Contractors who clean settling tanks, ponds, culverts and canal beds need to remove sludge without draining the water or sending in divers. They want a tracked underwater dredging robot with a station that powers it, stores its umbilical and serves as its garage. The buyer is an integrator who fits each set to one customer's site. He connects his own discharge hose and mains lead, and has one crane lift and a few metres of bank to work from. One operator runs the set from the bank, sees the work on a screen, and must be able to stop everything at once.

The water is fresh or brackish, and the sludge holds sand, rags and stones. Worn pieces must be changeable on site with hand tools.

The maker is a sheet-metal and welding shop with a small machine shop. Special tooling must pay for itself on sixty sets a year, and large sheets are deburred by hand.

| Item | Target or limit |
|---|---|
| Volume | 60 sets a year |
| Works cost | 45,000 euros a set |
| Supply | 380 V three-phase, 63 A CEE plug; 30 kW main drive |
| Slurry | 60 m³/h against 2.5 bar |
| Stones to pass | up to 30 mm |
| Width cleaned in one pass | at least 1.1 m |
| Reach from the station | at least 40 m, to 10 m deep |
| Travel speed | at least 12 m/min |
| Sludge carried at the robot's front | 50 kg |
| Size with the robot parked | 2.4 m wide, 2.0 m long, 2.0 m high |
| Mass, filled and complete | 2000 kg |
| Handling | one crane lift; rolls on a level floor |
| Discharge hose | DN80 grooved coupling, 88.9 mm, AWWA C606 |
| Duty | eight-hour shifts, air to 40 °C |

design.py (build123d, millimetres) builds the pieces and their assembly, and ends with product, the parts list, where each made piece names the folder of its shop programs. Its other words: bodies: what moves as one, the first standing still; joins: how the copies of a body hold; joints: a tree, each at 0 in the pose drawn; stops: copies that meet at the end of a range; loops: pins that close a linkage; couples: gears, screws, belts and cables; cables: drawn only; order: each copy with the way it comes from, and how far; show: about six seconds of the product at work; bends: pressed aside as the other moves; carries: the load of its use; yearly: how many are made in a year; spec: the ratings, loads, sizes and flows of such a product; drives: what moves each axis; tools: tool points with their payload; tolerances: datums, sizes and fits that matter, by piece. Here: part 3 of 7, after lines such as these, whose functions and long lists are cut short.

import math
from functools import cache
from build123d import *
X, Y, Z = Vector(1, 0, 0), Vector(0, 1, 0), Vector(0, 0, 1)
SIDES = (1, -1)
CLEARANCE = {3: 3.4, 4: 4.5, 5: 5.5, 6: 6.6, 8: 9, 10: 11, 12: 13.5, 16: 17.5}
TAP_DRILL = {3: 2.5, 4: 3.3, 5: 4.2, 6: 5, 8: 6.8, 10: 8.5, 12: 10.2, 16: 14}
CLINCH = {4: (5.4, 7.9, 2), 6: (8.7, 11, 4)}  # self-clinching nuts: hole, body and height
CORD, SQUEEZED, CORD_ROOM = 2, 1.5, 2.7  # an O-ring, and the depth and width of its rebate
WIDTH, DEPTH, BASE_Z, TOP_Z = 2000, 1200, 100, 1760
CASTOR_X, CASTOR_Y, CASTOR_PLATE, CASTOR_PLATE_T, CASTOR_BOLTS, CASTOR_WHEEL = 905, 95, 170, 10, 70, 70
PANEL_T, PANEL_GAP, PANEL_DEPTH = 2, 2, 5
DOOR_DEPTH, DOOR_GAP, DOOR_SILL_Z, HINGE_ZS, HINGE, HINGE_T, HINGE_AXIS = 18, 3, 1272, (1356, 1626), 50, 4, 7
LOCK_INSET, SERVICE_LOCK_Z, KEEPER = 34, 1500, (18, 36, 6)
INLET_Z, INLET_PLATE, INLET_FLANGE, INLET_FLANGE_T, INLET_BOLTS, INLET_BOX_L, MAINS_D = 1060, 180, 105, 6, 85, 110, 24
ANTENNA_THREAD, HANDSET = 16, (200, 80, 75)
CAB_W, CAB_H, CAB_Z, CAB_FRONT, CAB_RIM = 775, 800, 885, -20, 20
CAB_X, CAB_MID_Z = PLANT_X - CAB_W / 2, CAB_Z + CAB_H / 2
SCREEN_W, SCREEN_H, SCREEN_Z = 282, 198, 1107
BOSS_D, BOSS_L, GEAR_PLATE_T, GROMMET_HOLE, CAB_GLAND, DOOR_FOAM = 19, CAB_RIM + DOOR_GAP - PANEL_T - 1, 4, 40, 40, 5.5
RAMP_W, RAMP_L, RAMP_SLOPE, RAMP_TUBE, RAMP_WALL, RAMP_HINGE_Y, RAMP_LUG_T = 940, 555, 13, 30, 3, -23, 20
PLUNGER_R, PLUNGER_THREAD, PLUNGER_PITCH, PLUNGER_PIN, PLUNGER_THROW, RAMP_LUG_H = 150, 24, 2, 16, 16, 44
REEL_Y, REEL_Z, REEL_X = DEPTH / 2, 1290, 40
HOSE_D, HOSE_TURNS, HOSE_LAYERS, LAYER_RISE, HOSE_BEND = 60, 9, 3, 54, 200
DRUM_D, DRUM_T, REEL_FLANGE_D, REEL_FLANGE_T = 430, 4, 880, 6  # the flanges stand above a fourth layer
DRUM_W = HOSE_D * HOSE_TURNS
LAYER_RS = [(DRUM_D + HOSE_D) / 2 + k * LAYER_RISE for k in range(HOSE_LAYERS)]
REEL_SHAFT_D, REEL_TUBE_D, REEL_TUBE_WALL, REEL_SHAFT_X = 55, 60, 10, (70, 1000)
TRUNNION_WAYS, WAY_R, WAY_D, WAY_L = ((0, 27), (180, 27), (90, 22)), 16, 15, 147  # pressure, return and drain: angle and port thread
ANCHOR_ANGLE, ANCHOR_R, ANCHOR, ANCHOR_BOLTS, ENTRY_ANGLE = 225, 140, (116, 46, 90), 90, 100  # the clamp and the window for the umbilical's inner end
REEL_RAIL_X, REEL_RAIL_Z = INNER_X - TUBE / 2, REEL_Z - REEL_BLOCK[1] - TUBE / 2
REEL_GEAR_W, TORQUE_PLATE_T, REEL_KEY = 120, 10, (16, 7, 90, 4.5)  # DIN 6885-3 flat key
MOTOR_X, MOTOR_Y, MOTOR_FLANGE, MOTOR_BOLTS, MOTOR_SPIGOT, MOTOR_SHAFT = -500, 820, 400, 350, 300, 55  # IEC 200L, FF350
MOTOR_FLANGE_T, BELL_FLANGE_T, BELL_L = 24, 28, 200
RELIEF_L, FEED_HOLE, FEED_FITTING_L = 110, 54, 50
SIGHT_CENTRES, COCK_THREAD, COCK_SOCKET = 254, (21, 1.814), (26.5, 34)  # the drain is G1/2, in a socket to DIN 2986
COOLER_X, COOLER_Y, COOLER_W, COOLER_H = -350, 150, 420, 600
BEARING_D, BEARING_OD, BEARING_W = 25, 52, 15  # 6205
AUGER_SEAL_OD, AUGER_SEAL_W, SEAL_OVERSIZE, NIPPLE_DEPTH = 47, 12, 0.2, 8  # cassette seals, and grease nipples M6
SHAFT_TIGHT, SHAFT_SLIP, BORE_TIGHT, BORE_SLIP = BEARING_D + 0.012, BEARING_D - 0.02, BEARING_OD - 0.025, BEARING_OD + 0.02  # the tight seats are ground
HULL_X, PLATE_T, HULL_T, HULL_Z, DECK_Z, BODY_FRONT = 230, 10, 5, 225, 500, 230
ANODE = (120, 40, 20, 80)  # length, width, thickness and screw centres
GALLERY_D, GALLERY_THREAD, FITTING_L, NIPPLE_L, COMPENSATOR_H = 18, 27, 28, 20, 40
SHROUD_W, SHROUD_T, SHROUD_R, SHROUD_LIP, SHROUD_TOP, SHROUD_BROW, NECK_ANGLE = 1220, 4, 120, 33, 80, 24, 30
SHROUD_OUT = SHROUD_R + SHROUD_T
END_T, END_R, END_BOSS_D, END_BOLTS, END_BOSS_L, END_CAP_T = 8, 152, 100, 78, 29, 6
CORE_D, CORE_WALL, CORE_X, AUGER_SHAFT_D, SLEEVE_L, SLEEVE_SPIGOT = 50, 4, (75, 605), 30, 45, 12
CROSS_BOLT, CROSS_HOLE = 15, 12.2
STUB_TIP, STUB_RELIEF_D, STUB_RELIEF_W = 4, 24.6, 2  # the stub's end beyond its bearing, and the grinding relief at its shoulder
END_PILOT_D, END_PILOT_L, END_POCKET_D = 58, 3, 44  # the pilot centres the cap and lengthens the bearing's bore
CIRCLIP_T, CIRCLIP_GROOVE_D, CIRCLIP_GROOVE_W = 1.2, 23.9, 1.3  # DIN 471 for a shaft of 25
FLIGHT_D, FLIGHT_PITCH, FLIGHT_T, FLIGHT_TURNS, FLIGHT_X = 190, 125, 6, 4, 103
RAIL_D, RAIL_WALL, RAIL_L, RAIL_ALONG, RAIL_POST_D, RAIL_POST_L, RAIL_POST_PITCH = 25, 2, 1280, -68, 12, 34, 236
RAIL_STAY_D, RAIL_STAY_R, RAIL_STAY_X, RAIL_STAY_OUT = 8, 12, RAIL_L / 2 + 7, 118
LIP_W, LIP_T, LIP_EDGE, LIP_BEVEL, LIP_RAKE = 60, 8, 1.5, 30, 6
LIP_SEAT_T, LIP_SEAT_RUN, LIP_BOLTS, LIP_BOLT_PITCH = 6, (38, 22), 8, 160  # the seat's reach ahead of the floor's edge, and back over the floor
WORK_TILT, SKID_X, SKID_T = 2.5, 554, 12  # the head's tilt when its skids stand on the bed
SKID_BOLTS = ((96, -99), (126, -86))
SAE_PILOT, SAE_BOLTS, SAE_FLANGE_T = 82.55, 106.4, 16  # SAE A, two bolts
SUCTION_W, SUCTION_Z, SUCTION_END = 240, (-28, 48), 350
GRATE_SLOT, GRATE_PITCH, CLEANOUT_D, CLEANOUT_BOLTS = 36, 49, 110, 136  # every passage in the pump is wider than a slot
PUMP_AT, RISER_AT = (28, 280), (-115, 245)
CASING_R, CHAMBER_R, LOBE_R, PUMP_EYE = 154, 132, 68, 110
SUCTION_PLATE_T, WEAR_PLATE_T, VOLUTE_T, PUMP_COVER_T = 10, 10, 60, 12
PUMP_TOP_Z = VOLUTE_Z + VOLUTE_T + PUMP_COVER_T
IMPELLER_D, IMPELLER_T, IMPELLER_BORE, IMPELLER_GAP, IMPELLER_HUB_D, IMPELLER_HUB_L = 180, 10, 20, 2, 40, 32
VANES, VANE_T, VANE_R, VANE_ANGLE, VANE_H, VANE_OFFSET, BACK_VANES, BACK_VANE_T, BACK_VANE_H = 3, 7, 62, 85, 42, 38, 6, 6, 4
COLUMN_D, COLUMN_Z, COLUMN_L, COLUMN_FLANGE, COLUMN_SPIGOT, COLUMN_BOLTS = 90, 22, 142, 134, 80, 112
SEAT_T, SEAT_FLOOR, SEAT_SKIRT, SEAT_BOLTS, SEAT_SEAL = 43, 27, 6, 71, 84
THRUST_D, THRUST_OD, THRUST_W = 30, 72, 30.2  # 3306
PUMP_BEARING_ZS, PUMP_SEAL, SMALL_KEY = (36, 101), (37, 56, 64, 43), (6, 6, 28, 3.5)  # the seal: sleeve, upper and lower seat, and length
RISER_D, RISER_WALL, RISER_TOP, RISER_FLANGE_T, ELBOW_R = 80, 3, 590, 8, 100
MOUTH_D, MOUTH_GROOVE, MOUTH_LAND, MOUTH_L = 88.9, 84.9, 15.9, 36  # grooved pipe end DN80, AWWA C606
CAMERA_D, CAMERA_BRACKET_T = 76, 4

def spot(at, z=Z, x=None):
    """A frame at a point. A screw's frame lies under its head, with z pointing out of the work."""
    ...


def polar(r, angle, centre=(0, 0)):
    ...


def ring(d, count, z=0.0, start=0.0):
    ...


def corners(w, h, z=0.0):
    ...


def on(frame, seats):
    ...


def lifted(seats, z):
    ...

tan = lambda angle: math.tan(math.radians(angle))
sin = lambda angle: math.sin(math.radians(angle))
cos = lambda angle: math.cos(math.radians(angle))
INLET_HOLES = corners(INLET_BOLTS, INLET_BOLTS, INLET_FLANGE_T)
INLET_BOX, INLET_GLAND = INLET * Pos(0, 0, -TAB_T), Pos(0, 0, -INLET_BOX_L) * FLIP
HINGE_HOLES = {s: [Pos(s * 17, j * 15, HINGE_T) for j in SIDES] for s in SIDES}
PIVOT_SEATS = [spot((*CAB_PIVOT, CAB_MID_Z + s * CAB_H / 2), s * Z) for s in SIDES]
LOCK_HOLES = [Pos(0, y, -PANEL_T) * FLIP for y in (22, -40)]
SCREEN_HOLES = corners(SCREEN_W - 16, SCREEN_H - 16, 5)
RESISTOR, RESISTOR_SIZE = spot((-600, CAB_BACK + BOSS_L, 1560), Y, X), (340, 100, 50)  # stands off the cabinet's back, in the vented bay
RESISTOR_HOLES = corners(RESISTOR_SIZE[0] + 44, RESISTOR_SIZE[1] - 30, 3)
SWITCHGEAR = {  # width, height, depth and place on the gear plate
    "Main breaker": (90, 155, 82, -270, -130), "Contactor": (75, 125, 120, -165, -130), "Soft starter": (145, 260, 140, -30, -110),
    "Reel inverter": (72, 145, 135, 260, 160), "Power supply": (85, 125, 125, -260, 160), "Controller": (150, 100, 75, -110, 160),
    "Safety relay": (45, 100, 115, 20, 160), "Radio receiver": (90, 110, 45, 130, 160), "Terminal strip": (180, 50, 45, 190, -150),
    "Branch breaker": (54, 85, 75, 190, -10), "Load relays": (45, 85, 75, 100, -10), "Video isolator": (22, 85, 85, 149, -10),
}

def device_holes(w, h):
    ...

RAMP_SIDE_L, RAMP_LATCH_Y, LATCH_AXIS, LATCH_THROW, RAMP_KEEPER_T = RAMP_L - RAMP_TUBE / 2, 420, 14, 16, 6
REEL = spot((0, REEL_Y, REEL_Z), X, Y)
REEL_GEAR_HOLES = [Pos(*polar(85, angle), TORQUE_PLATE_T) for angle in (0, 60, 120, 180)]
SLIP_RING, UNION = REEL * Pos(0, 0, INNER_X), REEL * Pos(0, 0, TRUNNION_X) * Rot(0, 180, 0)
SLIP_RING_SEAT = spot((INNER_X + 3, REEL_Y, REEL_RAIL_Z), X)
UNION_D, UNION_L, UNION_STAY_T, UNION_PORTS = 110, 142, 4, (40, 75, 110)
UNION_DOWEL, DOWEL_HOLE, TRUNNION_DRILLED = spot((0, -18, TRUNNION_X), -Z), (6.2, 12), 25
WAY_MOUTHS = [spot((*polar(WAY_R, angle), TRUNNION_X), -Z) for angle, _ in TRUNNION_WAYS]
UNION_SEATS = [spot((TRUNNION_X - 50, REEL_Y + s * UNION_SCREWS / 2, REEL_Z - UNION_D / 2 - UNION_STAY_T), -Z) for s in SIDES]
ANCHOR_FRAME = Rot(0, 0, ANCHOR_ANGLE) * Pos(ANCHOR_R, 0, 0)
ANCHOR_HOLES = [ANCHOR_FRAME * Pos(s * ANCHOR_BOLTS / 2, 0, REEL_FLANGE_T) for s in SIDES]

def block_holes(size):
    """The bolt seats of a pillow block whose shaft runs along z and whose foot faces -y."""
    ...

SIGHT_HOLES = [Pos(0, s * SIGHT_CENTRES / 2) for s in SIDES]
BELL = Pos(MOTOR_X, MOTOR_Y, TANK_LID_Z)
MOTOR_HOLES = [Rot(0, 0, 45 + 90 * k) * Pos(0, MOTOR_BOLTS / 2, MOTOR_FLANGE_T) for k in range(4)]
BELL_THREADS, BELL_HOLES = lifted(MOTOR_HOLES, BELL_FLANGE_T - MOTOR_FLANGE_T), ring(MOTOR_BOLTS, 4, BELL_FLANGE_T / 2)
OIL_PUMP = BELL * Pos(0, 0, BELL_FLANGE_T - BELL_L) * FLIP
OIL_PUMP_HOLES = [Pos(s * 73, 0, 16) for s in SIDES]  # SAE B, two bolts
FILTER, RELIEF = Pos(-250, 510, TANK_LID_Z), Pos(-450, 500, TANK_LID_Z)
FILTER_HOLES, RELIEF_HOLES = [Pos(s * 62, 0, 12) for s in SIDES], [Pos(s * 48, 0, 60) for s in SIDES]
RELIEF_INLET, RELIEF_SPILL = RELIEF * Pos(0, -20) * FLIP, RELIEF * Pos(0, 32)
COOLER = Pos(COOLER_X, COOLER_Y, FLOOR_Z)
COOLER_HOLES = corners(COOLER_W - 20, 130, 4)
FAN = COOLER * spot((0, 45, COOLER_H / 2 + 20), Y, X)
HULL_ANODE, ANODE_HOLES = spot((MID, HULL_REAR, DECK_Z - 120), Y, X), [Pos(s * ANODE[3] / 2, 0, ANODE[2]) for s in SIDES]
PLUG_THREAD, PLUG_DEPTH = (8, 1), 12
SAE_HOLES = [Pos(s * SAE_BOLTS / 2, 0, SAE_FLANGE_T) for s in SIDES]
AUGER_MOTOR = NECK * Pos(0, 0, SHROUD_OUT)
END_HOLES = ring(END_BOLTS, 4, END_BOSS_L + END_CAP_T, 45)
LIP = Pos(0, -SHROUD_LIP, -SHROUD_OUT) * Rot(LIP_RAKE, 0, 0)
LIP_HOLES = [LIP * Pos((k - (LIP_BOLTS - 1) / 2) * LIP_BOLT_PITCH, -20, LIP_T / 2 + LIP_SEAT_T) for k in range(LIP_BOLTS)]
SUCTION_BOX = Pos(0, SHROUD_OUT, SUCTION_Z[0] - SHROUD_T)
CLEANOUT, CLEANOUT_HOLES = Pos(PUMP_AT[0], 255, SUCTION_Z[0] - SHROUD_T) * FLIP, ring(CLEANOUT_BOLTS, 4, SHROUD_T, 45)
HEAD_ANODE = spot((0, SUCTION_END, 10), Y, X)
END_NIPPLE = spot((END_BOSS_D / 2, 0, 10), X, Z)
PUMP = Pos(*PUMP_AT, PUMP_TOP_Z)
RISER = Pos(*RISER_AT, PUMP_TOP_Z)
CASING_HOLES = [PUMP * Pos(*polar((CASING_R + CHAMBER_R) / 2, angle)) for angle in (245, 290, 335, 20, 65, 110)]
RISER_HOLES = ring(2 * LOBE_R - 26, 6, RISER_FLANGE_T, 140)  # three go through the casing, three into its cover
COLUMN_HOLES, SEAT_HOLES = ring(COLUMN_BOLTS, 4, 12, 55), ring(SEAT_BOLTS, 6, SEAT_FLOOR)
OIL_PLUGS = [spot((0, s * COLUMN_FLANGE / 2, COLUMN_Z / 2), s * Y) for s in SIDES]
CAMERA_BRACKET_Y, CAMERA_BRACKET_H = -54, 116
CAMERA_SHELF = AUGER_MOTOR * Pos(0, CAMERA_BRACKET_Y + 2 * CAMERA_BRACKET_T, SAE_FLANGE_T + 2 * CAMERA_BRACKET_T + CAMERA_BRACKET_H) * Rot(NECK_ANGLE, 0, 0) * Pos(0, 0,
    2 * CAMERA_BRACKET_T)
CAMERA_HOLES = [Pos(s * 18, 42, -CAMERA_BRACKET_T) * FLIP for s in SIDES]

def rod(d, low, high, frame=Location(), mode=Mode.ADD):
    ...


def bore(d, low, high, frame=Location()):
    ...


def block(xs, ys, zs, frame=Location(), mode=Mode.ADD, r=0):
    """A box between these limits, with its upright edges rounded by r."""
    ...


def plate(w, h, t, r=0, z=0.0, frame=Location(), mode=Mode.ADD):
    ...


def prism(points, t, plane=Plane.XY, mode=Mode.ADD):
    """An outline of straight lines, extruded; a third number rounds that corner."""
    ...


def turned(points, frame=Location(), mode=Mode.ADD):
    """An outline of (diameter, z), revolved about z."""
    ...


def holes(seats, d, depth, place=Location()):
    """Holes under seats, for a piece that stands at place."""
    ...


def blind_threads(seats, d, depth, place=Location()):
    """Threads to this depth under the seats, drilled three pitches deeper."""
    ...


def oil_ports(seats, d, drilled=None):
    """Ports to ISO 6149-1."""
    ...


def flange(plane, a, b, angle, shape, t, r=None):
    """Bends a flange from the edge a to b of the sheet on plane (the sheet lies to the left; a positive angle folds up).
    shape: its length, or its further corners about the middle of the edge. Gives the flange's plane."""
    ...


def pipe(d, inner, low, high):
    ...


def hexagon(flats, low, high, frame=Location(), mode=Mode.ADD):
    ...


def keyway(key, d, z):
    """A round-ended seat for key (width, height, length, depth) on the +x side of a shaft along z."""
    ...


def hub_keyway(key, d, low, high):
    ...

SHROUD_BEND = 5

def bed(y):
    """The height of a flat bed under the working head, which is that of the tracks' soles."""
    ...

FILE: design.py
def make_lip_seat():
    """Lies on the shroud's floor, and is bent down over the cutting edge."""
    (ahead, back), levels = LIP_SEAT_RUN, (LIP_T / 2, LIP_T / 2 + LIP_SEAT_T)
    knee = [(z * tan(LIP_RAKE / 2), z) for z in levels]
    rear = [(y + back * cos(LIP_RAKE), z - back * sin(LIP_RAKE)) for y, z in knee]
    with BuildPart() as seat:
        prism([(-ahead, levels[0]), knee[0], rear[0], rear[1], knee[1], (-ahead, levels[1])], SHROUD_W, Plane.YZ.offset(-SHROUD_W / 2))
        holes(LIP_HOLES, CLEARANCE[8], LIP_SEAT_T, LIP)
    return seat.part


def make_head_skid():
    floor, heel = -SHROUD_OUT, SHROUD_OUT * tan(22.5)
    with BuildPart() as skid:
        prism([(heel - 14, floor), (heel - 6, bed(heel - 6), 6), (135, bed(135), 30), (150, floor + 40, 10), (heel + 62, floor + 62), (heel, floor)], SKID_T)
        holes([Pos(*at, SKID_T) for at in SKID_BOLTS], CLEARANCE[10], SKID_T)
    return skid.part


def make_skid_lug():
    """Takes the skid's bolts, and ends well above its sole."""
    floor, heel = -SHROUD_OUT, SHROUD_OUT * tan(22.5)
    with BuildPart() as lug:
        prism([(heel + 12, floor + 12), (135, floor + 12, 20), (150, floor + 40, 10), (heel + 62, floor + 62)], PLATE_T)
        holes([Pos(*at, PLATE_T) for at in SKID_BOLTS], 10, PLATE_T)
    return lug.part


def make_head_rail():
    with BuildPart() as rail:
        pipe(RAIL_D, RAIL_D - 2 * RAIL_WALL, -RAIL_L / 2, RAIL_L / 2)
    return rail.part


def make_rail_post():
    with BuildPart() as post:
        rod(RAIL_POST_D, 0, RAIL_POST_L)
    return post.part


def make_rail_cap():
    plug = RAIL_D - 2 * RAIL_WALL - 0.3
    with BuildPart() as cap:
        turned([(0, -8), (plug - 2, -8), (plug, -7), (plug, 0), (RAIL_D + 5, 0), (RAIL_D + 5, 11), (RAIL_D - 3, 15), (0, 15)])
    return cap.part


RAIL_OUT = SHROUD_OUT + RAIL_POST_L + RAIL_D / 2
RAIL_STAY_LEGS = (RAIL_OUT - RAIL_D / 2 - 2.5 - RAIL_STAY_OUT, RAIL_STAY_X - SHROUD_W / 2 - END_T)


def make_rail_stay():
    down, inward = RAIL_STAY_LEGS
    with BuildPart() as stay:
        with BuildLine(Plane.XZ) as path:
            FilletPolyline((0, 0), (0, -down), (-inward, -down), radius=RAIL_STAY_R)
        with BuildSketch() as section:
            Circle(RAIL_STAY_D / 2)
        sweep(section.sketch, path.line)
    return stay.part


CAMERA_BRACKET = AUGER_MOTOR * spot((0, CAMERA_BRACKET_Y, SAE_FLANGE_T + 2 * CAMERA_BRACKET_T), Y, -X)


def make_camera_bracket():
    t, h, foot = CAMERA_BRACKET_T, CAMERA_BRACKET_H, -CAMERA_BRACKET_Y - 2 * CAMERA_BRACKET_T
    with BuildPart() as bracket:
        prism([(-72, 0), (72, 0), (72, h - 45, 10), (32, h - 25, 6), (32, h), (-32, h), (-32, h - 25, 6), (-72, h - 45, 10)], t)
        flange(Plane.XY, (-72, 0), (72, 0), 90, [(72, foot + 18, 8), (41, foot + 18, 3), (41, foot - 20), (20, foot - 42), (-20, foot - 42), (-41, foot - 20),
            (-41, foot + 18, 3), (-72, foot + 18, 8)], t)
        flange(Plane.XY, (32, h), (-32, h), 90 - NECK_ANGLE, [(32, 62, 6), (-32, 62, 6)], t)
        holes(lifted(on(AUGER_MOTOR, SAE_HOLES), t), CLEARANCE[12], t, CAMERA_BRACKET)
        holes(on(CAMERA_SHELF, CAMERA_HOLES), CLEARANCE[5], t, CAMERA_BRACKET)
    return bracket.part


# Head: auger

def helix_strip(section, turns, hand):
    """A section of (radius, z), swept along the flight's helix."""
    with BuildPart() as strip:
        with BuildSketch(Plane.XZ):
            Polygon(*section, align=None)
        sweep(path=Edge.make_helix(FLIGHT_PITCH, FLIGHT_PITCH * turns, FLIGHT_D / 3, lefthand=hand < 0), is_frenet=True)
    return strip.part


FLIGHT_RADII = (CORE_D / 2 + 0.2, 35, 55, FLIGHT_D / 2)


def flight_face(r):
    """How far a flight's face lies from its middle, along the axis: the sheet is steeper near the tube."""
    return FLIGHT_T / 2 * math.hypot(1, FLIGHT_PITCH / (math.tau * r))


def flight(hand):
    return helix_strip([(r, -flight_face(r)) for r in FLIGHT_RADII] + [(r, flight_face(r)) for r in reversed(FLIGHT_RADII)], 0.5, hand)


def make_right_flight():
    return flight(1)


def make_left_flight():
    return flight(-1)


CORE_L = CORE_X[1] - CORE_X[0] - 2 * (SLEEVE_L - SLEEVE_SPIGOT)


def make_auger_tube():
    with BuildPart() as tube:
        pipe(CORE_D, CORE_D - 2 * CORE_WALL, 0, CORE_L)
    return tube.part


def make_auger_sleeve():
    plug, step, d = CORE_D - 2 * CORE_WALL - 0.3, SLEEVE_L - SLEEVE_SPIGOT, AUGER_SHAFT_D + 0.1
    with BuildPart() as sleeve:
        turned([(d + 1.6, 0), (CORE_D - 2, 0), (CORE_D, 1), (CORE_D, step), (plug, step), (plug, SLEEVE_L - 1), (plug - 2, SLEEVE_L), (d, SLEEVE_L), (d, 0.8)])
        bore(CROSS_HOLE, -CORE_D, CORE_D, spot((0, 0, CROSS_BOLT), X))
    return sleeve.part


END_BEARING_Z, END_SEAL_Z = END_BOSS_L - BEARING_W, 2 - END_T
STUB_SHOULDER = SHROUD_W / 2 + END_T + END_BEARING_Z - CORE_X[1]
STUB_END = STUB_SHOULDER + BEARING_W + STUB_TIP
STUB_GROOVES = [(STUB_RELIEF_D, STUB_SHOULDER, STUB_RELIEF_W), (CIRCLIP_GROOVE_D, STUB_SHOULDER + BEARING_W, CIRCLIP_GROOVE_W)]


def make_auger_stub():
    """The bearing's inner ring turns under the load: it is pressed on a ground seat, between the shoulder and a circlip.
    The cross hole's edges are rounded by hand, as they pass through the seal's sleeve."""
    d, seat, end = AUGER_SHAFT_D - 0.02, SHAFT_TIGHT, STUB_END
    with BuildPart() as stub:
        turned([(0, -40), (d - 2, -40), (d, -39), (d, STUB_SHOULDER - 0.2), (d - 0.4, STUB_SHOULDER), (seat, STUB_SHOULDER), (seat, end - 1), (seat - 2, end), (0, end)])
        for floor, z, width in STUB_GROOVES:
            turned([(floor, z), (d, z), (d, z + width), (floor, z + width)], mode=Mode.SUBTRACT)
        bore(CROSS_HOLE, -CORE_D, CORE_D, spot((0, 0, -CROSS_BOLT), X))
    return stub.part


def make_end_housing():
    """The bearing's outer ring floats in a plain bore, as the gearbox locates the auger."""
    seat, seal, mouth, step = BORE_SLIP, AUGER_SEAL_OD, END_BOSS_L + END_PILOT_L, END_SEAL_Z + AUGER_SEAL_W + 0.5
    with BuildPart() as housing:
        turned([(AUGER_SHAFT_D + 1, -END_T), (56, -END_T), (58, 1 - END_T), (58, 0), (END_BOSS_D, 0), (END_BOSS_D, END_BOSS_L - 0.5), (END_BOSS_D - 1, END_BOSS_L),
            (END_PILOT_D, END_BOSS_L), (END_PILOT_D, mouth - 0.5), (END_PILOT_D - 1, mouth), (seat + 1, mouth), (seat, mouth - 0.5),
            (seat, step), (seal + 1, step), (seal, step - 0.5), (seal, END_SEAL_Z), (AUGER_SHAFT_D + 1, END_SEAL_Z)])
        holes(END_HOLES, CLEARANCE[6], END_BOSS_L + END_CAP_T)
        holes([END_NIPPLE], 6, NIPPLE_DEPTH)
        holes([END_NIPPLE], TAP_DRILL[6], END_BOSS_D / 2)
    return housing.part


def make_end_cap():
    """Seals round the housing's pilot, and stands clear of the bearing and the stub."""
    socket, rebate, floor, pocket = END_PILOT_D + 0.2, END_PILOT_D + 2 * CORD_ROOM, END_PILOT_L + 0.5, STUB_TIP + END_PILOT_L
    with BuildPart() as cap:
        turned([(rebate, 0), (END_BOSS_D, 0), (END_BOSS_D, END_CAP_T - 1), (END_BOSS_D - 2, END_CAP_T), (62, END_CAP_T), (56, END_CAP_T + 4), (0, END_CAP_T + 4),
            (0, pocket), (END_POCKET_D, pocket), (END_POCKET_D, floor), (socket, floor), (socket, SQUEEZED), (rebate, SQUEEZED)])
        holes(lifted(END_HOLES, -END_BOSS_L), CLEARANCE[6], END_CAP_T)
    return cap.part


# Head: slurry pump and riser

def make_suction_box():
    t, r = SHROUD_T, SHROUD_BEND
    x, length, wall = SUCTION_W / 2 - r, SUCTION_END - SHROUD_OUT - r - t, SUCTION_Z[1] - SUCTION_Z[0] - r
    with BuildPart() as box:
        block((-x, x), (0, length), (0, t))
        flange(Plane.XY, (x, 0), (x, length - 1), 90, [(length / 2 - 0.5, wall), (-length / 2 - r, wall), (-length / 2 - r, 6), (0.5 - length / 2, 6)], t, r)
        flange(Plane.XY, (-x, length - 1), (-x, 0), 90, [(length / 2 - 0.5, 6), (length / 2 + r, 6), (length / 2 + r, wall), (0.5 - length / 2, wall)], t, r)
        flange(Plane.XY, (x - 1, length), (1 - x, length), 90, [(x - 1, 6), (x + r - 0.5, 6), (x + r - 0.5, wall), (0.5 - x - r, wall), (0.5 - x - r, 6), (1 - x, 6)], t,
            r)
        holes([CLEANOUT], CLEANOUT_D, t, SUCTION_BOX)
        holes(on(CLEANOUT, CLEANOUT_HOLES), 6, 2 * t, SUCTION_BOX)
        holes(on(HEAD_ANODE, ANODE_HOLES), 6, ANODE[2] + t, SUCTION_BOX)
    return box.part


def make_cleanout_cover():  # under the impeller's eye
    with BuildPart() as cover:
        rod(CLEANOUT_BOLTS + 24, 0, SHROUD_T)
        holes(CLEANOUT_HOLES, CLEARANCE[6], SHROUD_T)
    return cover.part


def casing(t, r=CASING_R, lobe=LOBE_R, sides=SIDES, foot=False, mode=Mode.ADD):
    """The outline of the pump: a circle round the impeller and a lobe round the riser, joined by their tangents on these sides."""
    between = math.degrees(math.atan2(RISER_AT[1] - PUMP_AT[1], RISER_AT[0] - PUMP_AT[0]))
    spread = math.degrees(math.acos((r - lobe) / math.dist(PUMP_AT, RISER_AT)))
    with BuildSketch() as outline:
        for centre, radius in ((PUMP_AT, r), (RISER_AT, lobe)):
            with Locations(centre):
                Circle(radius)
        for s in sides:
            Polygon(*[PUMP_AT, RISER_AT, polar(lobe, between + s * spread, RISER_AT), polar(r, between + s * spread, PUMP_AT)][::s], align=None)
        if foot:
            with Locations((0, SHROUD_OUT)):
                Rectangle(SUCTION_W + 30, SUCTION_END + 10 - SHROUD_OUT, align=(Align.CENTER, Align.MIN))
    extrude(outline.sketch, t, mode=mode)


CASING_BOLTS = CASING_HOLES + on(RISER, RISER_HOLES[:3])


def make_suction_plate():
    with BuildPart() as floor:
        casing(SUCTION_PLATE_T, foot=True)
        bore(PUMP_EYE, 0, SUCTION_PLATE_T, Pos(*PUMP_AT))
        holes(CASING_BOLTS, 8, 200)
    return floor.part


def make_wear_plate():  # under the open vanes; it is changed when the gap has grown
    with BuildPart() as liner:
        casing(WEAR_PLATE_T)
        bore(PUMP_EYE, 0, WEAR_PLATE_T, Pos(*PUMP_AT))
        holes(CASING_BOLTS, CLEARANCE[8], 200)
    return liner.part


def make_volute():
    """A round chamber, as in dredge pumps, so that no stone that passed the grate can wedge at the cutwater."""
    with BuildPart() as volute:
        casing(VOLUTE_T)
        casing(VOLUTE_T, CHAMBER_R, RISER_D / 2 - RISER_WALL - 1, sides=(-1,), mode=Mode.SUBTRACT)
        holes(CASING_BOLTS, CLEARANCE[8], 200)
    return volute.part


def make_pump_cover():
    with BuildPart() as cover:
        casing(PUMP_COVER_T)
        block((-CASING_R, CASING_R), (0, PUMP_AT[1] - CASING_R + 10), (0, PUMP_COVER_T), mode=Mode.SUBTRACT)  # a flat lets the auger's motor out
        bore(COLUMN_SPIGOT + 0.3, 0, PUMP_COVER_T, Pos(*PUMP_AT))
        bore(RISER_D - 2 * RISER_WALL, 0, PUMP_COVER_T, Pos(*RISER_AT))
        holes(CASING_BOLTS, CLEARANCE[8], 200)
        holes(on(PUMP, COLUMN_HOLES) + on(RISER, RISER_HOLES[3:]), 8, 200)
    return cover.part


PUMP_SEAL_Z, THRUST_TOP = 1 - PUMP_COVER_T, PUMP_BEARING_ZS[0] + THRUST_W


def make_seal_housing():
    """Holds the cartridge seal against a shoulder, with an oil chamber round its waist; its pilot centres the column and carries the thrust bearing."""
    _, upper, lower, length = PUMP_SEAL
    low, top, pilot = PUMP_SEAL_Z, PUMP_BEARING_ZS[0], THRUST_OD - 0.05
    with BuildPart() as housing:
        turned([(lower + 2, low), (COLUMN_SPIGOT - 2, low), (COLUMN_SPIGOT, low + 1), (COLUMN_SPIGOT, 0), (COLUMN_FLANGE, 0), (COLUMN_FLANGE, COLUMN_Z), (pilot, COLUMN_Z),
            (pilot, top - 1), (pilot - 2, top), (48, top), (48, low + length), (upper, low + length), (upper, low + length - 10), (upper + 2, low + length - 12),
            (lower, low + length - 12), (lower, low + 1)])
        holes(lifted(COLUMN_HOLES, COLUMN_Z), CLEARANCE[8], COLUMN_Z + 12)
        holes(OIL_PLUGS, PLUG_THREAD[0], PLUG_DEPTH)
        holes(OIL_PLUGS, PLUG_THREAD[0] - PLUG_THREAD[1], COLUMN_FLANGE / 2)
    return housing.part


def make_pump_column():
    """The thrust bearing is clamped against its shoulder; the upper bearing floats. The O-ring at its top lies outside the seat's screws."""
    large, small, rebate, shoulder, top = THRUST_OD + 0.02, BORE_SLIP, THRUST_OD + 2 * CORD_ROOM, THRUST_TOP - COLUMN_Z, COLUMN_L
    with BuildPart() as column:
        turned([(rebate, 0), (COLUMN_FLANGE, 0), (COLUMN_FLANGE, 11), (COLUMN_FLANGE - 2, 12), (COLUMN_D, 12), (COLUMN_D, top - SQUEEZED), (SEAT_SEAL, top - SQUEEZED),
            (SEAT_SEAL, top), (small + 1, top), (small, top - 0.5), (small, shoulder + 8), (62, shoulder + 3), (62, shoulder), (large, shoulder), (large, SQUEEZED),
            (rebate, SQUEEZED)])
        holes(COLUMN_HOLES, CLEARANCE[8], 12)
        blind_threads(lifted(SEAT_HOLES, top - SEAT_FLOOR), 6, 16)
    return column.part


def make_motor_seat():
    """Its skirt centres it on the column, and shuts the O-ring in."""
    pilot, skirt, rebate = SAE_PILOT + 0.05, COLUMN_D + 0.05, SAE_PILOT + 2 * CORD_ROOM
    with BuildPart() as seat:
        turned([(skirt + 1.5, -SEAT_SKIRT), (COLUMN_FLANGE - 2, -SEAT_SKIRT), (COLUMN_FLANGE, 1 - SEAT_SKIRT), (COLUMN_FLANGE, SEAT_T - 1), (COLUMN_FLANGE - 2, SEAT_T),
            (rebate, SEAT_T), (rebate, SEAT_T - SQUEEZED), (pilot, SEAT_T - SQUEEZED), (pilot, SEAT_FLOOR), (30, SEAT_FLOOR), (30, SEAT_FLOOR - 5), (44, SEAT_FLOOR - 5),
            (44, 0), (skirt, 0), (skirt, 0.75 - SEAT_SKIRT)])
        holes(SEAT_HOLES, CLEARANCE[6], SEAT_FLOOR)
        blind_threads(lifted(SAE_HOLES, SEAT_T - SAE_FLANGE_T), 12, 24)
    return seat.part


IMPELLER_TOP, UPPER_BEARING_TOP = -PUMP_COVER_T - IMPELLER_GAP, PUMP_BEARING_ZS[1] + BEARING_W
COUPLING_L, COUPLING_D, THRUST_TIGHT, SEAL_LAND = 68, 38, THRUST_D + 0.012, THRUST_D - 0.05
PUMP_KEY_ZS = (IMPELLER_TOP - IMPELLER_HUB_L / 2, UPPER_BEARING_TOP + 17)


def make_pump_shaft():
    """The impeller's bolt clamps the hub, the seal's sleeve and the thrust bearing against its collar."""
    seat, small, low, high = SHAFT_TIGHT, IMPELLER_BORE - 0.02, IMPELLER_TOP - IMPELLER_HUB_L + 0.5, UPPER_BEARING_TOP + COUPLING_L / 2
    first, second = PUMP_BEARING_ZS
    with BuildPart() as shaft:
        turned([(0, low), (small - 1, low), (small, low + 0.5), (small, IMPELLER_TOP + 1), (SEAL_LAND - 2, IMPELLER_TOP + 1), (SEAL_LAND, IMPELLER_TOP + 3),
            (SEAL_LAND, first - 1), (THRUST_TIGHT, first), (THRUST_TIGHT, THRUST_TOP), (38, THRUST_TOP), (38, second - 1), (32, second - 1), (32, second), (seat, second),
            (seat, UPPER_BEARING_TOP), (seat - 1, UPPER_BEARING_TOP + 1), (small, UPPER_BEARING_TOP + 1), (small, high - 0.5), (small - 1, high), (0, high)])
        blind_threads([spot((0, 0, low), -Z)], 8, 18)
        for z in PUMP_KEY_ZS:
            keyway(SMALL_KEY, IMPELLER_BORE, z)
    return shaft.part


COUPLING_Z, COUPLING_SCREW = UPPER_BEARING_TOP + 1 + COUPLING_L / 2, spot((-IMPELLER_BORE / 2 - 8, 0, -COUPLING_L / 4), -X)


def make_pump_coupling():
    x = COUPLING_L / 2
    half = [(IMPELLER_BORE, x - 0.6), (IMPELLER_BORE + 1.2, x), (COUPLING_D - 2, x), (COUPLING_D, x - 1)]
    with BuildPart() as sleeve:
        turned(half + [(d, -z) for d, z in reversed(half)])
        hub_keyway(SMALL_KEY, IMPELLER_BORE, -x, x)
        holes(lifted([COUPLING_SCREW], 2), 6, 12)
    return sleeve.part


def impeller_body(stock=0.0):
    """Three backward vanes under the disc, and low ribs on its back that take the pressure off it and throw the sand away from the seal.
    The ribs have the vanes' curve and lie between them, so that none crosses a vane and makes a heavy place in the casting."""
    disc = -BACK_VANE_H - IMPELLER_T
    curve = Edge.make_circle(VANE_R + VANE_T / 2, start_angle=74, end_angle=69 + VANE_ANGLE)
    with BuildPart() as body:
        rod(IMPELLER_D, disc, -BACK_VANE_H)
        rod(IMPELLER_HUB_D, -IMPELLER_HUB_L - stock, stock)
        with BuildSketch(Plane.XY.offset(disc)):
            with PolarLocations(VANE_OFFSET, VANES):
                SlotArc(curve, VANE_T)
        extrude(amount=-VANE_H)
        with BuildSketch(Plane.XY.offset(-BACK_VANE_H)):
            with PolarLocations(VANE_OFFSET, BACK_VANES, 180 / BACK_VANES):
                SlotArc(curve, BACK_VANE_T)
        extrude(amount=BACK_VANE_H)
        roots = [edge for side in body.faces().filter_by(Plane.XY).sort_by(SortBy.AREA)[-2:] for wire in side.inner_wires() for edge in wire.edges()]
        fillet(roots, 2)
    return body.part


def make_impeller():
    with BuildPart() as impeller:
        add(impeller_body())
        bore(IMPELLER_BORE, -IMPELLER_HUB_L, 0)
        hub_keyway(SMALL_KEY, IMPELLER_BORE, -IMPELLER_HUB_L, 0)
    return impeller.part


def make_riser_flange():
    with BuildPart() as collar:
        pipe(2 * LOBE_R, RISER_D + 0.4, 0, RISER_FLANGE_T)
        holes(RISER_HOLES, CLEARANCE[8], RISER_FLANGE_T)
    return collar.part


RISER_L = RISER_TOP - PUMP_TOP_Z - 1


def make_riser_tube():
    with BuildPart() as tube:
        pipe(RISER_D, RISER_D - 2 * RISER_WALL, 0, RISER_L)
    return tube.part


def make_outlet_ferrule():
    """Takes the discharge hose's grooved coupling, which seals on the land and grips behind it."""
    inner = RISER_D - 2 * RISER_WALL
    with BuildPart() as ferrule:
        turned([(inner, 0), (MOUTH_GROOVE, 0), (MOUTH_GROOVE, MOUTH_L - MOUTH_LAND), (MOUTH_D, MOUTH_L - MOUTH_LAND), (MOUTH_D, MOUTH_L - 1), (MOUTH_D - 2, MOUTH_L),
            (inner + 3, MOUTH_L), (inner, MOUTH_L - 1.5)])
    return ferrule.part


# Bought parts: fasteners, bearings and seals

HEX_HEADS = {8: (13, 5.3), 10: (16, 6.4), 12: (18, 7.5), 16: (24, 10)}
CAP_HEADS = {3: (5.5, 2.5), 4: (7, 3), 5: (8.5, 4), 6: (10, 5), 8: (13, 6), 10: (16, 8), 12: (18, 10)}
BUTTON_HEADS = {5: (9.5, 2.75, 3), 6: (10.5, 3.3, 4)}
NUTS = {5: (8, 4.7, 6.2), 6: (10, 5.2, 7), 8: (13, 6.8, 9.2), 10: (16, 8.4, 11.4), 12: (18, 10.8, 14.4), 16: (24, 14.8, 19.6)}


def shank(d, length):
    turned([(0, -length), (d - 1.2 * min(d / 5, 1), -length), (d, 0.6 * min(d / 5, 1) - length), (d, 0), (0, 0)])


def make_hex_bolt(d, length):
    with BuildPart() as bolt:
        shank(d, length)
        hexagon(HEX_HEADS[d][0], 0, HEX_HEADS[d][1])
    return bolt.part


def make_cap_screw(d, length):
    with BuildPart() as screw:
        shank(d, length)
        rod(CAP_HEADS[d][0], 0, d)
        hexagon(CAP_HEADS[d][1], 0.45 * d, d, mode=Mode.SUBTRACT)
    return screw.part


def make_button_screw(d, length):
    head, high, key = BUTTON_HEADS[d]
    with BuildPart() as screw:
        shank(d, length)
        turned([(0, 0), (head, 0), (head, 0.15 * high), (0.85 * head, 0.55 * high), (0.5 * head, high), (0, high)])
        hexagon(key, 0.4 * high, high, mode=Mode.SUBTRACT)
    return screw.part


def make_set_screw(d, length):
    with BuildPart() as screw:
        shank(d, length)
        hexagon(d / 2, -0.4 * length, 0, mode=Mode.SUBTRACT)
    return screw.part


def make_nut(d, locking=False):
    flats, high, collar = NUTS[d]
    with BuildPart() as nut:
        hexagon(flats, 0, high)
        if locking:
            rod(0.94 * flats, high, collar)
        bore(d, 0, collar)
    return nut.part


def make_ring(inner, outer, width, edge=0.0):
    """A washer, spacer, seal or bearing ring, standing on z = 0."""
    with BuildPart() as part:
        pipe(outer, inner, 0, width)
        if edge:
            chamfer(part.edges().filter_by(GeomType.CIRCLE), edge)
    return part.part


def make_circlip():
    """DIN 471, as it sits in its groove."""
    r = CIRCLIP_GROOVE_D / 2
    with BuildPart() as circlip:
        with BuildSketch():
            with Locations((-0.5, 0)):
                Circle(r + 2.5)
            with Locations(*[polar(r + 2.1, s * 13) for s in SIDES]):
                Circle(2.3)
                Circle(1, mode=Mode.SUBTRACT)
            Circle(r, mode=Mode.SUBTRACT)
            with Locations((r, 0)):
                Rectangle(r, 2, mode=Mode.SUBTRACT)
        extrude(amount=CIRCLIP_T)
    return circlip.part


def make_key(key):
    with BuildPart() as feather:
        with BuildSketch(Plane((0, 0, 0), x_dir=Z, z_dir=X)):
            SlotOverall(key[2], key[0])
        extrude(amount=key[1])
    return feather.part


def make_clinch_nut(d):
    hole, body, high = CLINCH[d]
    with BuildPart() as nut:
        turned([(d, -0.9), (hole, -0.9), (hole, 0), (body, 0), (body, high), (d, high)])
    return nut.part


def make_earth_stud():
    with BuildPart() as stud:
        turned([(0, 0), (6, 0), (6, 11.4), (4.8, 12), (0, 12)])
    return stud.part


LUG_BARREL, EARTH_LUG_T = (26, 0, 7), 1.5


def make_earth_lug():
    with BuildPart() as lug:
        pipe(13, 6.4, 0, EARTH_LUG_T)
        prism([(5, 0), (8, 0), (13, 4), (13, 6), (7.5, EARTH_LUG_T), (5, EARTH_LUG_T)], 6, Plane.XZ.offset(-3))
        rod(8, -14, 0, spot(LUG_BARREL, X))
    return lug.part


def make_o_ring(ring_bore, cord):
    with BuildPart() as seal:
        Torus((ring_bore + cord) / 2, cord / 2)
    return seal.part


def make_door_pivot():
    with BuildPart() as screw:
        rod(8, -BOSS_L - PANEL_T + 1, 0)
        rod(5.5, -BOSS_L - 10, -BOSS_L)
        rod(13, 0, 4)
        hexagon(5, 1, 4, mode=Mode.SUBTRACT)
    return screw.part


def make_grommet(sheet):
    with BuildPart() as grommet:
        turned([(32, -3), (48, -3), (48, 0), (GROMMET_HOLE, 0), (GROMMET_HOLE, sheet), (44, sheet), (41, sheet + 4), (32, sheet + 4)])
    return grommet.part


GLANDS = {16: (19, 21.2, 25), 20: (24, 26, 28), 40: (46, 50, 44)}  # flats, cap and height
INSERTS = {  # a gland's thread, and the diameter and place of each hole in its insert
    "Power gland": (CAB_GLAND, [(MAINS_D, 0, 0)]), "Plant gland": (CAB_GLAND, [(6, 6, 6), (6, 6, -6), (5, -6, 6), (5, -6, -6)]),
    "Reel gland": (CAB_GLAND, [(12, 0, 7), (10, 0, -8)]), "Resistor gland": (CAB_GLAND, [(10, 0, 7), (5, 0, -8)]),
    "Supply gland": (16, [(9, 0, 0)]), "Valve gland": (20, [(3.4, *polar(4, 180 - 72 * k)) for k in range(5)]),
    "Light gland": (20, [(4, *polar(3.5, 120 * k)) for k in range(3)])}


def make_gland(name):
    d, ways = INSERTS[name]
    flats, cap, high = GLANDS[d]
    with BuildPart() as gland:
        rod(d, -8, 0)
        hexagon(flats, 0, 3.5)
        turned([(0, 3.5), (d - 0.8, 3.5), (d - 0.8, 5.5), (cap, 5.5), (cap, high - 6), (cap - 6, high), (0, high)])
        for cable_d, x, y in ways:
            bore(cable_d, -8, high, Pos(x, y))
    return gland.part


def make_shaft_grommet():
    inner = REEL_TUBE_D - 2 * REEL_TUBE_WALL
    with BuildPart() as grommet:
        turned([(8, -12), (inner - 1, -12), (inner + 0.6, -10), (inner + 0.6, 0), (50, 0), (50, 3), (8, 3)])
    return grommet.part


def make_gland_nut(d):
    with BuildPart() as nut:
        hexagon(d + 6, 0, 5)
        bore(d, 0, 5)
    return nut.part


CLIP_T, CLIP_BORES, MAINS_CLIP_BORE = 3, {12: (0, 23, 8), 10: (0, 23, 21)}, (0, 24, 15)


def make_cable_clip():
    with BuildPart() as clip:
        block((-8, 8), (-8, 16), (0, CLIP_T))
        block((-8, 8), (15, 31), (0, 28))
        bore(CLEARANCE[5], 0, CLIP_T)
        for d, at in CLIP_BORES.items():
            bore(d, -8, 8, spot(at, X))
    return clip.part


def make_mains_clip():
    loop = spot(MAINS_CLIP_BORE, X)
    with BuildPart() as clip:
        block((-8, 8), (-8, MAINS_CLIP_BORE[1]), (0, CLIP_T))
        rod(MAINS_D + 2 * CLIP_T, -8, 8, loop)
        bore(MAINS_D, -8, 8, loop)
        bore(CLEARANCE[5], 0, CLIP_T)
    return clip.part


def make_pillow_block(size):
    shaft, height, length, centres, width, bolt = size
    with BuildPart() as housing:
        block((-length / 2, length / 2), (-height, height / 3 - height), (-width / 2, width / 2))
        block((-0.8 * height, 0.8 * height), (-height, 0), (-width / 3, width / 3))
        rod(1.9 * height, -width / 3, width / 3)
        bore(1.3 * shaft + 4, -width, width)
        holes(block_holes(size), CLEARANCE[bolt], height)
    return housing.part


def insert_screw(size):
    """The seat of the set screw in a pillow block's inner ring, and its size."""
    shaft, height, length, centres, width, bolt = size
    d, long = (8, 10) if shaft > 30 else (5, 6)
    return spot((0, shaft / 2 + long, width / 3 + 0.8 * d), Y), d, long


def make_bearing_insert(size):
    shaft, height, length, centres, width, bolt = size
    seat, d, long = insert_screw(size)
    with BuildPart() as insert:
        pipe(1.3 * shaft + 4, shaft, -width / 3, width / 3 + 1.6 * d)
        holes(lifted([seat], 2), d, long + 4)
    return insert.part


# Bought parts: station fittings

CASTOR_H = BASE_Z - CASTOR_PLATE_T


def make_castor_fork():
    axle = spot((0, -22, CASTOR_WHEEL / 2 - CASTOR_H), X)
    with BuildPart() as fork:
        plate(CASTOR_BOLTS + 22, CASTOR_BOLTS + 22, 5, 8, -5)
        rod(66, -18, -5)
        for x in (-27, 23):
            prism([(24, -16), (-24, -16), (-38, -62, 10), (-12, -72, 10)], 4, Plane.YZ.offset(x))
        rod(12, -30, 30, axle)
        holes(corners(CASTOR_BOLTS, CASTOR_BOLTS), CLEARANCE[8], 5)
    return fork.part


def make_castor_wheel():
    with BuildPart() as wheel:
        turned([(12, -22.8), (CASTOR_WHEEL - 8, -22.8), (CASTOR_WHEEL, -18), (CASTOR_WHEEL, 18), (CASTOR_WHEEL - 8, 22.8), (12, 22.8)],
            spot((0, -22, CASTOR_WHEEL / 2 - CASTOR_H), X))
    return wheel.part

def hinge_leaf(s, knuckles):
    pin = spot((0, 0, HINGE_AXIS), Y, X)
    block(sorted((s * 6, s * HINGE / 2)), (-HINGE / 2, HINGE / 2), (0, HINGE_T), r=2)
    for low, high in knuckles:
        rod(10, low, high, pin)
        block(sorted((0, s * 8)), (low, high), (2.5, HINGE_T + 2))
    holes(HINGE_HOLES[s], CLEARANCE[5], HINGE_T)
    return pin


def make_frame_hinge_leaf():
    with BuildPart() as leaf:
        pin = hinge_leaf(1, ((-HINGE / 2, -10.1), (10.1, HINGE / 2)))
        rod(5, -HINGE / 2, HINGE / 2, pin)
    return leaf.part


def make_door_hinge_leaf():
    with BuildPart() as leaf:
        bore(5.1, -10, 10, hinge_leaf(-1, ((-10, 10),)))
    return leaf.part


LOCK_DEPTH = DOOR_DEPTH + KEEPER[2] + 1


def make_lock_case():
    with BuildPart() as case:
        block((-13, 13), (-50, 30), (0, 10), r=9)
        rod(20, 1 - LOCK_DEPTH, 0)
        bore(12, -LOCK_DEPTH, 10)
        holes(lifted(LOCK_HOLES, -PANEL_T), 4, 8.5)
    return case.part


def make_lock_handle():
    with BuildPart() as handle:
        rod(12, -LOCK_DEPTH, 10)
        rod(22, 10, 26)
        block((-7, 7), (-58, 0), (17, 26), r=4)
        plate(8, 8, 2.8, z=-LOCK_DEPTH - 2.8)
        bore(5, -LOCK_DEPTH - 3, 12 - LOCK_DEPTH)
    return handle.part


def make_push_button(head=20, high=16):
    with BuildPart() as button:
        rod(22, -22, 0)
        turned([(0, 0), (30, 0), (30, 9), (27, 11), (20, 11), (20, high - 10 if head > 30 else 12), (head, high - 10 if head > 30 else 12.5), (head, high - 2),
            (head - 6, high), (0, high)])
    return button.part


def make_contact_block():
    with BuildPart() as contacts:
        rod(30, -10, 0)
        plate(30, 42, 36, 2, -46)
        bore(22, -21, 0)
    return contacts.part


def make_screen():
    with BuildPart() as screen:
        plate(SCREEN_W, SCREEN_H, 10, 5)
        plate(SCREEN_W - 56, SCREEN_H - 56, 2, 1, 8, mode=Mode.SUBTRACT)
        plate(SCREEN_W - 36, SCREEN_H - 36, 40, 3, -40)
        holes(SCREEN_HOLES, CLEARANCE[4], 5)
        holes(lifted(SCREEN_HOLES, 5), 8, 5)
    return screen.part


def make_device(name):
    """Switchgear on a screwed foot, with a terminal step at each end."""
    w, h, d = SWITCHGEAR[name][:3]
    with BuildPart() as device:
        plate(w, h + 36, 3)
        plate(w, h, 0.7 * d)
        plate(w, 0.66 * h, d, 2)
        holes(device_holes(w, h), CLEARANCE[4], 3)
    return device.part


def make_mains_inlet():
    with BuildPart() as inlet:
        plate(INLET_FLANGE, INLET_FLANGE, INLET_FLANGE_T, 8)
        rod(70, -45, 0)
        rod(76, 0, 40)
        bore(68, 10, 40)
        for pin in ring(36, 5, 0, 90):
            rod(8, 10, 36, pin)
        holes(INLET_HOLES, CLEARANCE[5], INLET_FLANGE_T)
    return inlet.part


def make_inlet_box():
    """Shuts the inlet's terminals in; the inlet's own screws draw it against the plate."""
    with BuildPart() as box:
        plate(INLET_FLANGE + 5, INLET_FLANGE + 5, INLET_BOX_L, 10, -INLET_BOX_L)
        plate(INLET_FLANGE - 3, INLET_FLANGE - 3, INLET_BOX_L - 8, 45, 8 - INLET_BOX_L, mode=Mode.SUBTRACT)
        holes([INLET_GLAND], CAB_GLAND, 8)
        holes(lifted(INLET_HOLES, -INLET_FLANGE_T), 5, 16)
    return box.part


def make_braking_resistor():
    length, width, height = RESISTOR_SIZE
    with BuildPart() as resistor:
        plate(length + 80, width, 3, 4)
        plate(length, width, height)
        for k in range(-3, 4):
            plate(length, 7, 8, z=height - 8, frame=Pos(0, 13 * k), mode=Mode.SUBTRACT)
        holes(RESISTOR_HOLES, CLEARANCE[8], 3)
    return resistor.part


def make_antenna():
    with BuildPart() as antenna:
        turned([(0, -14), (ANTENNA_THREAD, -14), (ANTENNA_THREAD, 0), (80, 0), (80, 12), (66, 40), (50, 45), (0, 45)])
    return antenna.part


def make_handset():
    length, width, height = HANDSET
    with BuildPart() as handset:
        plate(length, width, height, 16)
        for s in SIDES:
            turned([(0, 0), (44, 0), (12, 18), (12, 30), (20, 34), (20, 46), (0, 48)], Pos(s * 60, 0, height))
        turned([(0, 0), (20, 0), (20, 12), (32, 12), (30, 22), (0, 24)], Pos(0, 0, height))
    return handset.part


CAB_RIM_PLACE = spot((CAB_X, CAB_FRONT, CAB_MID_Z), -Y, X)


def make_door_seal():
    """Sticks to the back of the cabinet's rim; the door squeezes its lip by a third against the rim's edge."""
    w, h = CAB_W - 2 * CAB_RIM, CAB_H - 2 * CAB_RIM
    with BuildPart() as seal:
        plate(w + 16, h + 16, 9, 10, -9)
        plate(w, h, 1.5, 2)
        plate(w - 2 * DOOR_FOAM, h - 2 * DOOR_FOAM, 11, 0, -9, mode=Mode.SUBTRACT)
        holes(corners(w - 2 * DOOR_FOAM, h - 2 * DOOR_FOAM, 2), 3, 11)  # the strip is notched to go round the corners
        holes(PIVOT_SEATS, BOSS_D, 2 * BOSS_L, CAB_RIM_PLACE)
    return seal.part


LATCH_LINE = spot((0, 0, LATCH_AXIS), X)


def make_latch_case():
    with BuildPart() as case:
        block((-22, 24), (-10, 10), (0, 3), r=3)
        for x in (-18, 14):
            block((x, x + 4), (-9, 9), (3, 22))
        bore(10.1, -20, 20, LATCH_LINE)
    return case.part


def make_latch_bolt():
    with BuildPart() as bolt:
        turned([(0, -40), (6, -40), (10, -36), (10, -14), (14, -14), (14, 14 - LATCH_THROW), (10, 14 - LATCH_THROW), (10, 45), (0, 45)], LATCH_LINE)
        with Locations((62, 0, LATCH_AXIS)):
            Torus(18, 4)
    return bolt.part


def make_plunger_case():
    with BuildPart() as case:
        rod(PLUNGER_THREAD, -RAMP_LUG_T, 0)
        hexagon(27, 0, 10)
        rod(23, 10, 30)
        bore(PLUNGER_PIN + 0.05, -RAMP_LUG_T, 30)
    return case.part


def make_plunger_pin():
    tip = -RAMP_LUG_T - PLUNGER_THROW
    with BuildPart() as pin:
        turned([(0, tip), (PLUNGER_PIN - 2, tip), (PLUNGER_PIN, tip + 1), (PLUNGER_PIN, 30), (23, 30), (23, 42), (34, 46), (34, 53), (28, 56), (0, 56)])
    return pin.part


# Bought parts: reel

def make_umbilical():
    """Three layers of nine turns, 50 m; drawn as rings."""
    with BuildPart() as coil:
        with BuildSketch(Plane.XZ):
            with Locations(*[(r, HOSE_D / 2 + k * HOSE_D) for r in LAYER_RS for k in range(HOSE_TURNS)]):
                Circle(HOSE_D / 2 - 0.02)
            with Locations((LAYER_RS[0], HOSE_D / 2)):
                Rectangle(LAYER_RS[-1] - LAYER_RS[0] - 12, DRUM_W - HOSE_D, align=Align.MIN)
        revolve(axis=Axis.Z)
    return coil.part


def make_umbilical_clamp():
    """Two shells, drawn together by their own bolts to less than the umbilical's size."""
    length, width, height = ANCHOR
    with BuildPart() as clamp:
        plate(length, width, height, 6, -height)
        bore(HOSE_D - 1, -width, width, spot((0, 0, -height / 2), Y))
        for s in SIDES:
            hexagon(18, -height - 7.5, -height, Pos(s * ANCHOR_BOLTS / 2, 0))
        holes(on(ANCHOR_FRAME.inverse(), lifted(ANCHOR_HOLES, -REEL_FLANGE_T)), 12, 26)
    return clamp.part


def make_reel_gearmotor():
    motor = spot((0, 105, -REEL_GEAR_W / 2), -X)
    with BuildPart() as case:
        plate(220, 220, REEL_GEAR_W, 35, -REEL_GEAR_W)
        rod(100, -115, 120, motor)
        rod(118, 120, 135, motor)
        turned([(0, 135), (156, 135), (156, 330), (164, 330), (164, 420), (140, 440), (0, 440)], motor)
        rod(58, 440, 480, motor)  # encoder
        block((-290, -190), (175, 228), (-105, -15), r=8)
        bore(76, -REEL_GEAR_W, 0)
        bore(140, -85, -35)
        holes(lifted(REEL_GEAR_HOLES, -TORQUE_PLATE_T), 10, 20)
    return case.part


def make_reel_gear_quill():
    with BuildPart() as quill:
        rod(140, -85, -35)
        pipe(76, REEL_SHAFT_D + 0.03, -REEL_GEAR_W, 0)
        hub_keyway(REEL_KEY, REEL_SHAFT_D, -REEL_GEAR_W, 0)
    return quill.part


SLEEVE_SCREW = spot((0, REEL_SHAFT_D / 2 + 10, 0), Y)


def make_slip_ring_stator():
    with BuildPart() as stator:
        pipe(135, 76, 28, 92)
        block((-14, 14), (REEL_RAIL_Z - REEL_Z - 14, -52), (0, 3))
        block((-14, 14), (-62, -52), (3, 28))
        holes([SLIP_RING_SEAT], CLEARANCE[5], 3, SLIP_RING)
    return stator.part


def make_slip_ring_rotor():
    with BuildPart() as rotor:
        pipe(76, REEL_SHAFT_D + 0.1, 6, 92)
        holes([Pos(0, 0, 17) * SLEEVE_SCREW * Pos(0, 0, 2)], 8, 14)
    return rotor.part


def make_union_stator():
    with BuildPart() as stator:
        plate(UNION_D, UNION_D, UNION_L - 12, 22, 12)
        bore(64, 12, UNION_L)
        for z in UNION_PORTS:
            rod(30, UNION_D / 2, UNION_D / 2 + 18, spot((0, 0, z), X))
        holes(lifted(UNION_SEATS, -UNION_STAY_T), 8, 16, UNION)
    return stator.part


def make_union_rotor():
    """Its face has an O-ring round each passage; a collar centres it, a dowel turns it and a screw through its middle draws it on."""
    with BuildPart() as rotor:
        rod(76, -12, 12)
        rod(64, 12, UNION_L)
        bore(REEL_SHAFT_D + 0.05, -12, 0)
        rod(6, -8, 0, UNION.inverse() * REEL * UNION_DOWEL)
        holes(lifted(on(REEL, WAY_MOUTHS), 12), WAY_D, 12, UNION)
        bore(CLEARANCE[10], 0, UNION_L)
    return rotor.part


# Bought parts: power pack

def make_main_motor():
    with BuildPart() as motor:
        turned([(MOTOR_SHAFT, -5), (MOTOR_SPIGOT, -5), (MOTOR_SPIGOT, 0), (MOTOR_FLANGE, 0), (MOTOR_FLANGE, MOTOR_FLANGE_T), (290, MOTOR_FLANGE_T), (330, 100), (330, 520),
            (385, 520), (385, 630), (330, 665), (0, 665), (0, 500), (200, 500), (200, 150), (MOTOR_SHAFT, 150)])
        for k in range(24):
            block((160, 192), (-2.5, 2.5), (100, 520), Rot(0, 0, 7.5 + 15 * k))
        block((-95, 95), (-275, -160), (150, 340), r=12)
        holes(MOTOR_HOLES, 18.5, MOTOR_FLANGE_T)
    return motor.part


def make_main_motor_rotor():
    with BuildPart() as rotor:
        rod(MOTOR_SHAFT, -110, 500)
        rod(200, 150, 500)
        block((20, 31.5), (-8, 8), (-105, -55))
    return rotor.part


def make_bell_housing():
    """Screwed to the tank's lid, and tapped for the motor, which thus comes off alone."""
    low = BELL_FLANGE_T - BELL_L
    with BuildPart() as bell:
        turned([(MOTOR_SPIGOT + 0.1, BELL_FLANGE_T), (MOTOR_FLANGE, BELL_FLANGE_T), (MOTOR_FLANGE, 0), (MOTOR_SPIGOT - 4, 0), (190, low), (101.7, low), (101.7, low + 20),
            (180, low + 20), (MOTOR_SPIGOT - 24, 8), (MOTOR_SPIGOT + 0.1, 8)])
        holes(BELL_THREADS, 16, BELL_FLANGE_T)
        holes(BELL_HOLES, CLEARANCE[10], BELL_FLANGE_T)
        holes(lifted(BELL_HOLES, BELL_FLANGE_T), 18, BELL_FLANGE_T)
        holes(lifted(on(OIL_PUMP, OIL_PUMP_HOLES), -16), 12, 20, BELL)
    return bell.part


def make_jaw_coupling():
    with BuildPart() as coupling:
        turned([(MOTOR_SHAFT - 0.03, -52), (95, -52), (95, -95), (120, -95), (120, -135), (80, -135), (80, -178), (25.4, -178), (25.4, -135), (0, -135), (0, -110),
            (MOTOR_SHAFT - 0.03, -110)])
        block((20, 31.8), (-8, 8), (-110, -52), mode=Mode.SUBTRACT)
        block((9, 15.8), (-3.2, 3.2), (-178, -135), mode=Mode.SUBTRACT)
    return coupling.part


def oval_flange(centres, width, t, d):
    with BuildSketch() as outline:
        SlotCenterToCenter(centres, 34)
        Circle(width / 2)
    extrude(outline.sketch, t)
    holes([Pos(s * centres / 2, 0, t) for s in SIDES], d, t)


def make_oil_pump():
    with BuildPart() as pump:
        oval_flange(146, 125, 16, CLEARANCE[12])
        rod(101.6, -9, 0)
        plate(116, 150, 170, 25, 16)
        rod(34, 75, 100, spot((0, 0, 110), Y))
        rod(50, 186, 215)
        rod(110, 215, 300)  # suction strainer
        bore(25.4, -9, 150)
        bore(70, 70, 110)
    return pump.part


def make_oil_pump_shaft():
    with BuildPart() as shaft:
        rod(25.4, -58, 150)
        rod(70, 70, 110)
        block((9, 15.5), (-3.2, 3.2), (-55, -25))
    return shaft.part


def make_return_filter():
    with BuildPart() as filter_:
        oval_flange(124, 116, 12, CLEARANCE[8])
        turned([(0, -260), (90, -260), (90, 0), (100, 0), (100, 70), (80, 85), (0, 85)])
        rod(40, 40, 75, spot((0, 0, 42), -Y))
    return filter_.part


def make_relief_block():
    with BuildPart() as valve:
        plate(124, RELIEF_L, 60, 4)
        rod(30, 60, 125, Pos(0, 22))
        block((-20, 20), (-42, -2), (60, 120), r=6)
        holes(RELIEF_HOLES, CLEARANCE[8], 60)
        oil_ports([RELIEF.inverse() * RELIEF_INLET], GALLERY_THREAD)
    return valve.part


def make_tank_fitting(head, reach):
    with BuildPart() as fitting:
        rod(20, -14, 0)
        rod(12, -reach, 0)
        hexagon(30, 0, 12)
        rod(head, 12, 65)
    return fitting.part


def make_sight_gauge():
    with BuildPart() as gauge:
        plate(36, SIGHT_CENTRES + 36, 26, 10)
        plate(16, SIGHT_CENTRES - 50, 4, 6, 22, mode=Mode.SUBTRACT)
        for seat in SIGHT_HOLES:
            rod(12, -22, 0, seat)
            hexagon(18, 26, 32, seat)
            bore(5, -22, 14, seat)
    return gauge.part


def make_drain_cock():
    with BuildPart() as cock:
        rod(COCK_THREAD[0], -14, 0)
        hexagon(27, 0, 42)
        rod(16, 42, 70)
        rod(12, 0, 26, spot((0, 0, 21), Y))
        block((-28, 28), (24, 32), (15, 27), r=2)
        bore(14, -14, 12)
    return cock.part


def make_oil_cooler():
    with BuildPart() as cooler:
        for s in SIDES:
            plate(46, 160, 4, 4, frame=Pos(s * (COOLER_W / 2 - 17), 0))
            block(sorted((s * (COOLER_W / 2 - 40), s * COOLER_W / 2)), (-45, 45), (4, COOLER_H + 20))
        block((-COOLER_W / 2, COOLER_W / 2), (-32, 45), (30, COOLER_H + 10))
        for k in range(15):
            block((42 - COOLER_W / 2, COOLER_W / 2 - 42), (-32, 45), (52 + 38 * k, 66 + 38 * k), mode=Mode.SUBTRACT)
        fan = COOLER.inverse() * FAN
        rod(370, 0, 70, fan)
        bore(360, 0, 70, fan)
        for d in range(120, 360, 24):  # the finger guard
            turned([(d - 3, 67), (d + 3, 67), (d + 3, 70), (d - 3, 70)], fan)
        for turn in (45, 135):
            block((-182, 182), (-6, 6), (64, 70), fan * Rot(0, 0, turn))
        rod(100, 52, 120, fan)
        bore(12, 52, 100, fan)
        holes(COOLER_HOLES, CLEARANCE[8], 4)
    return cooler.part
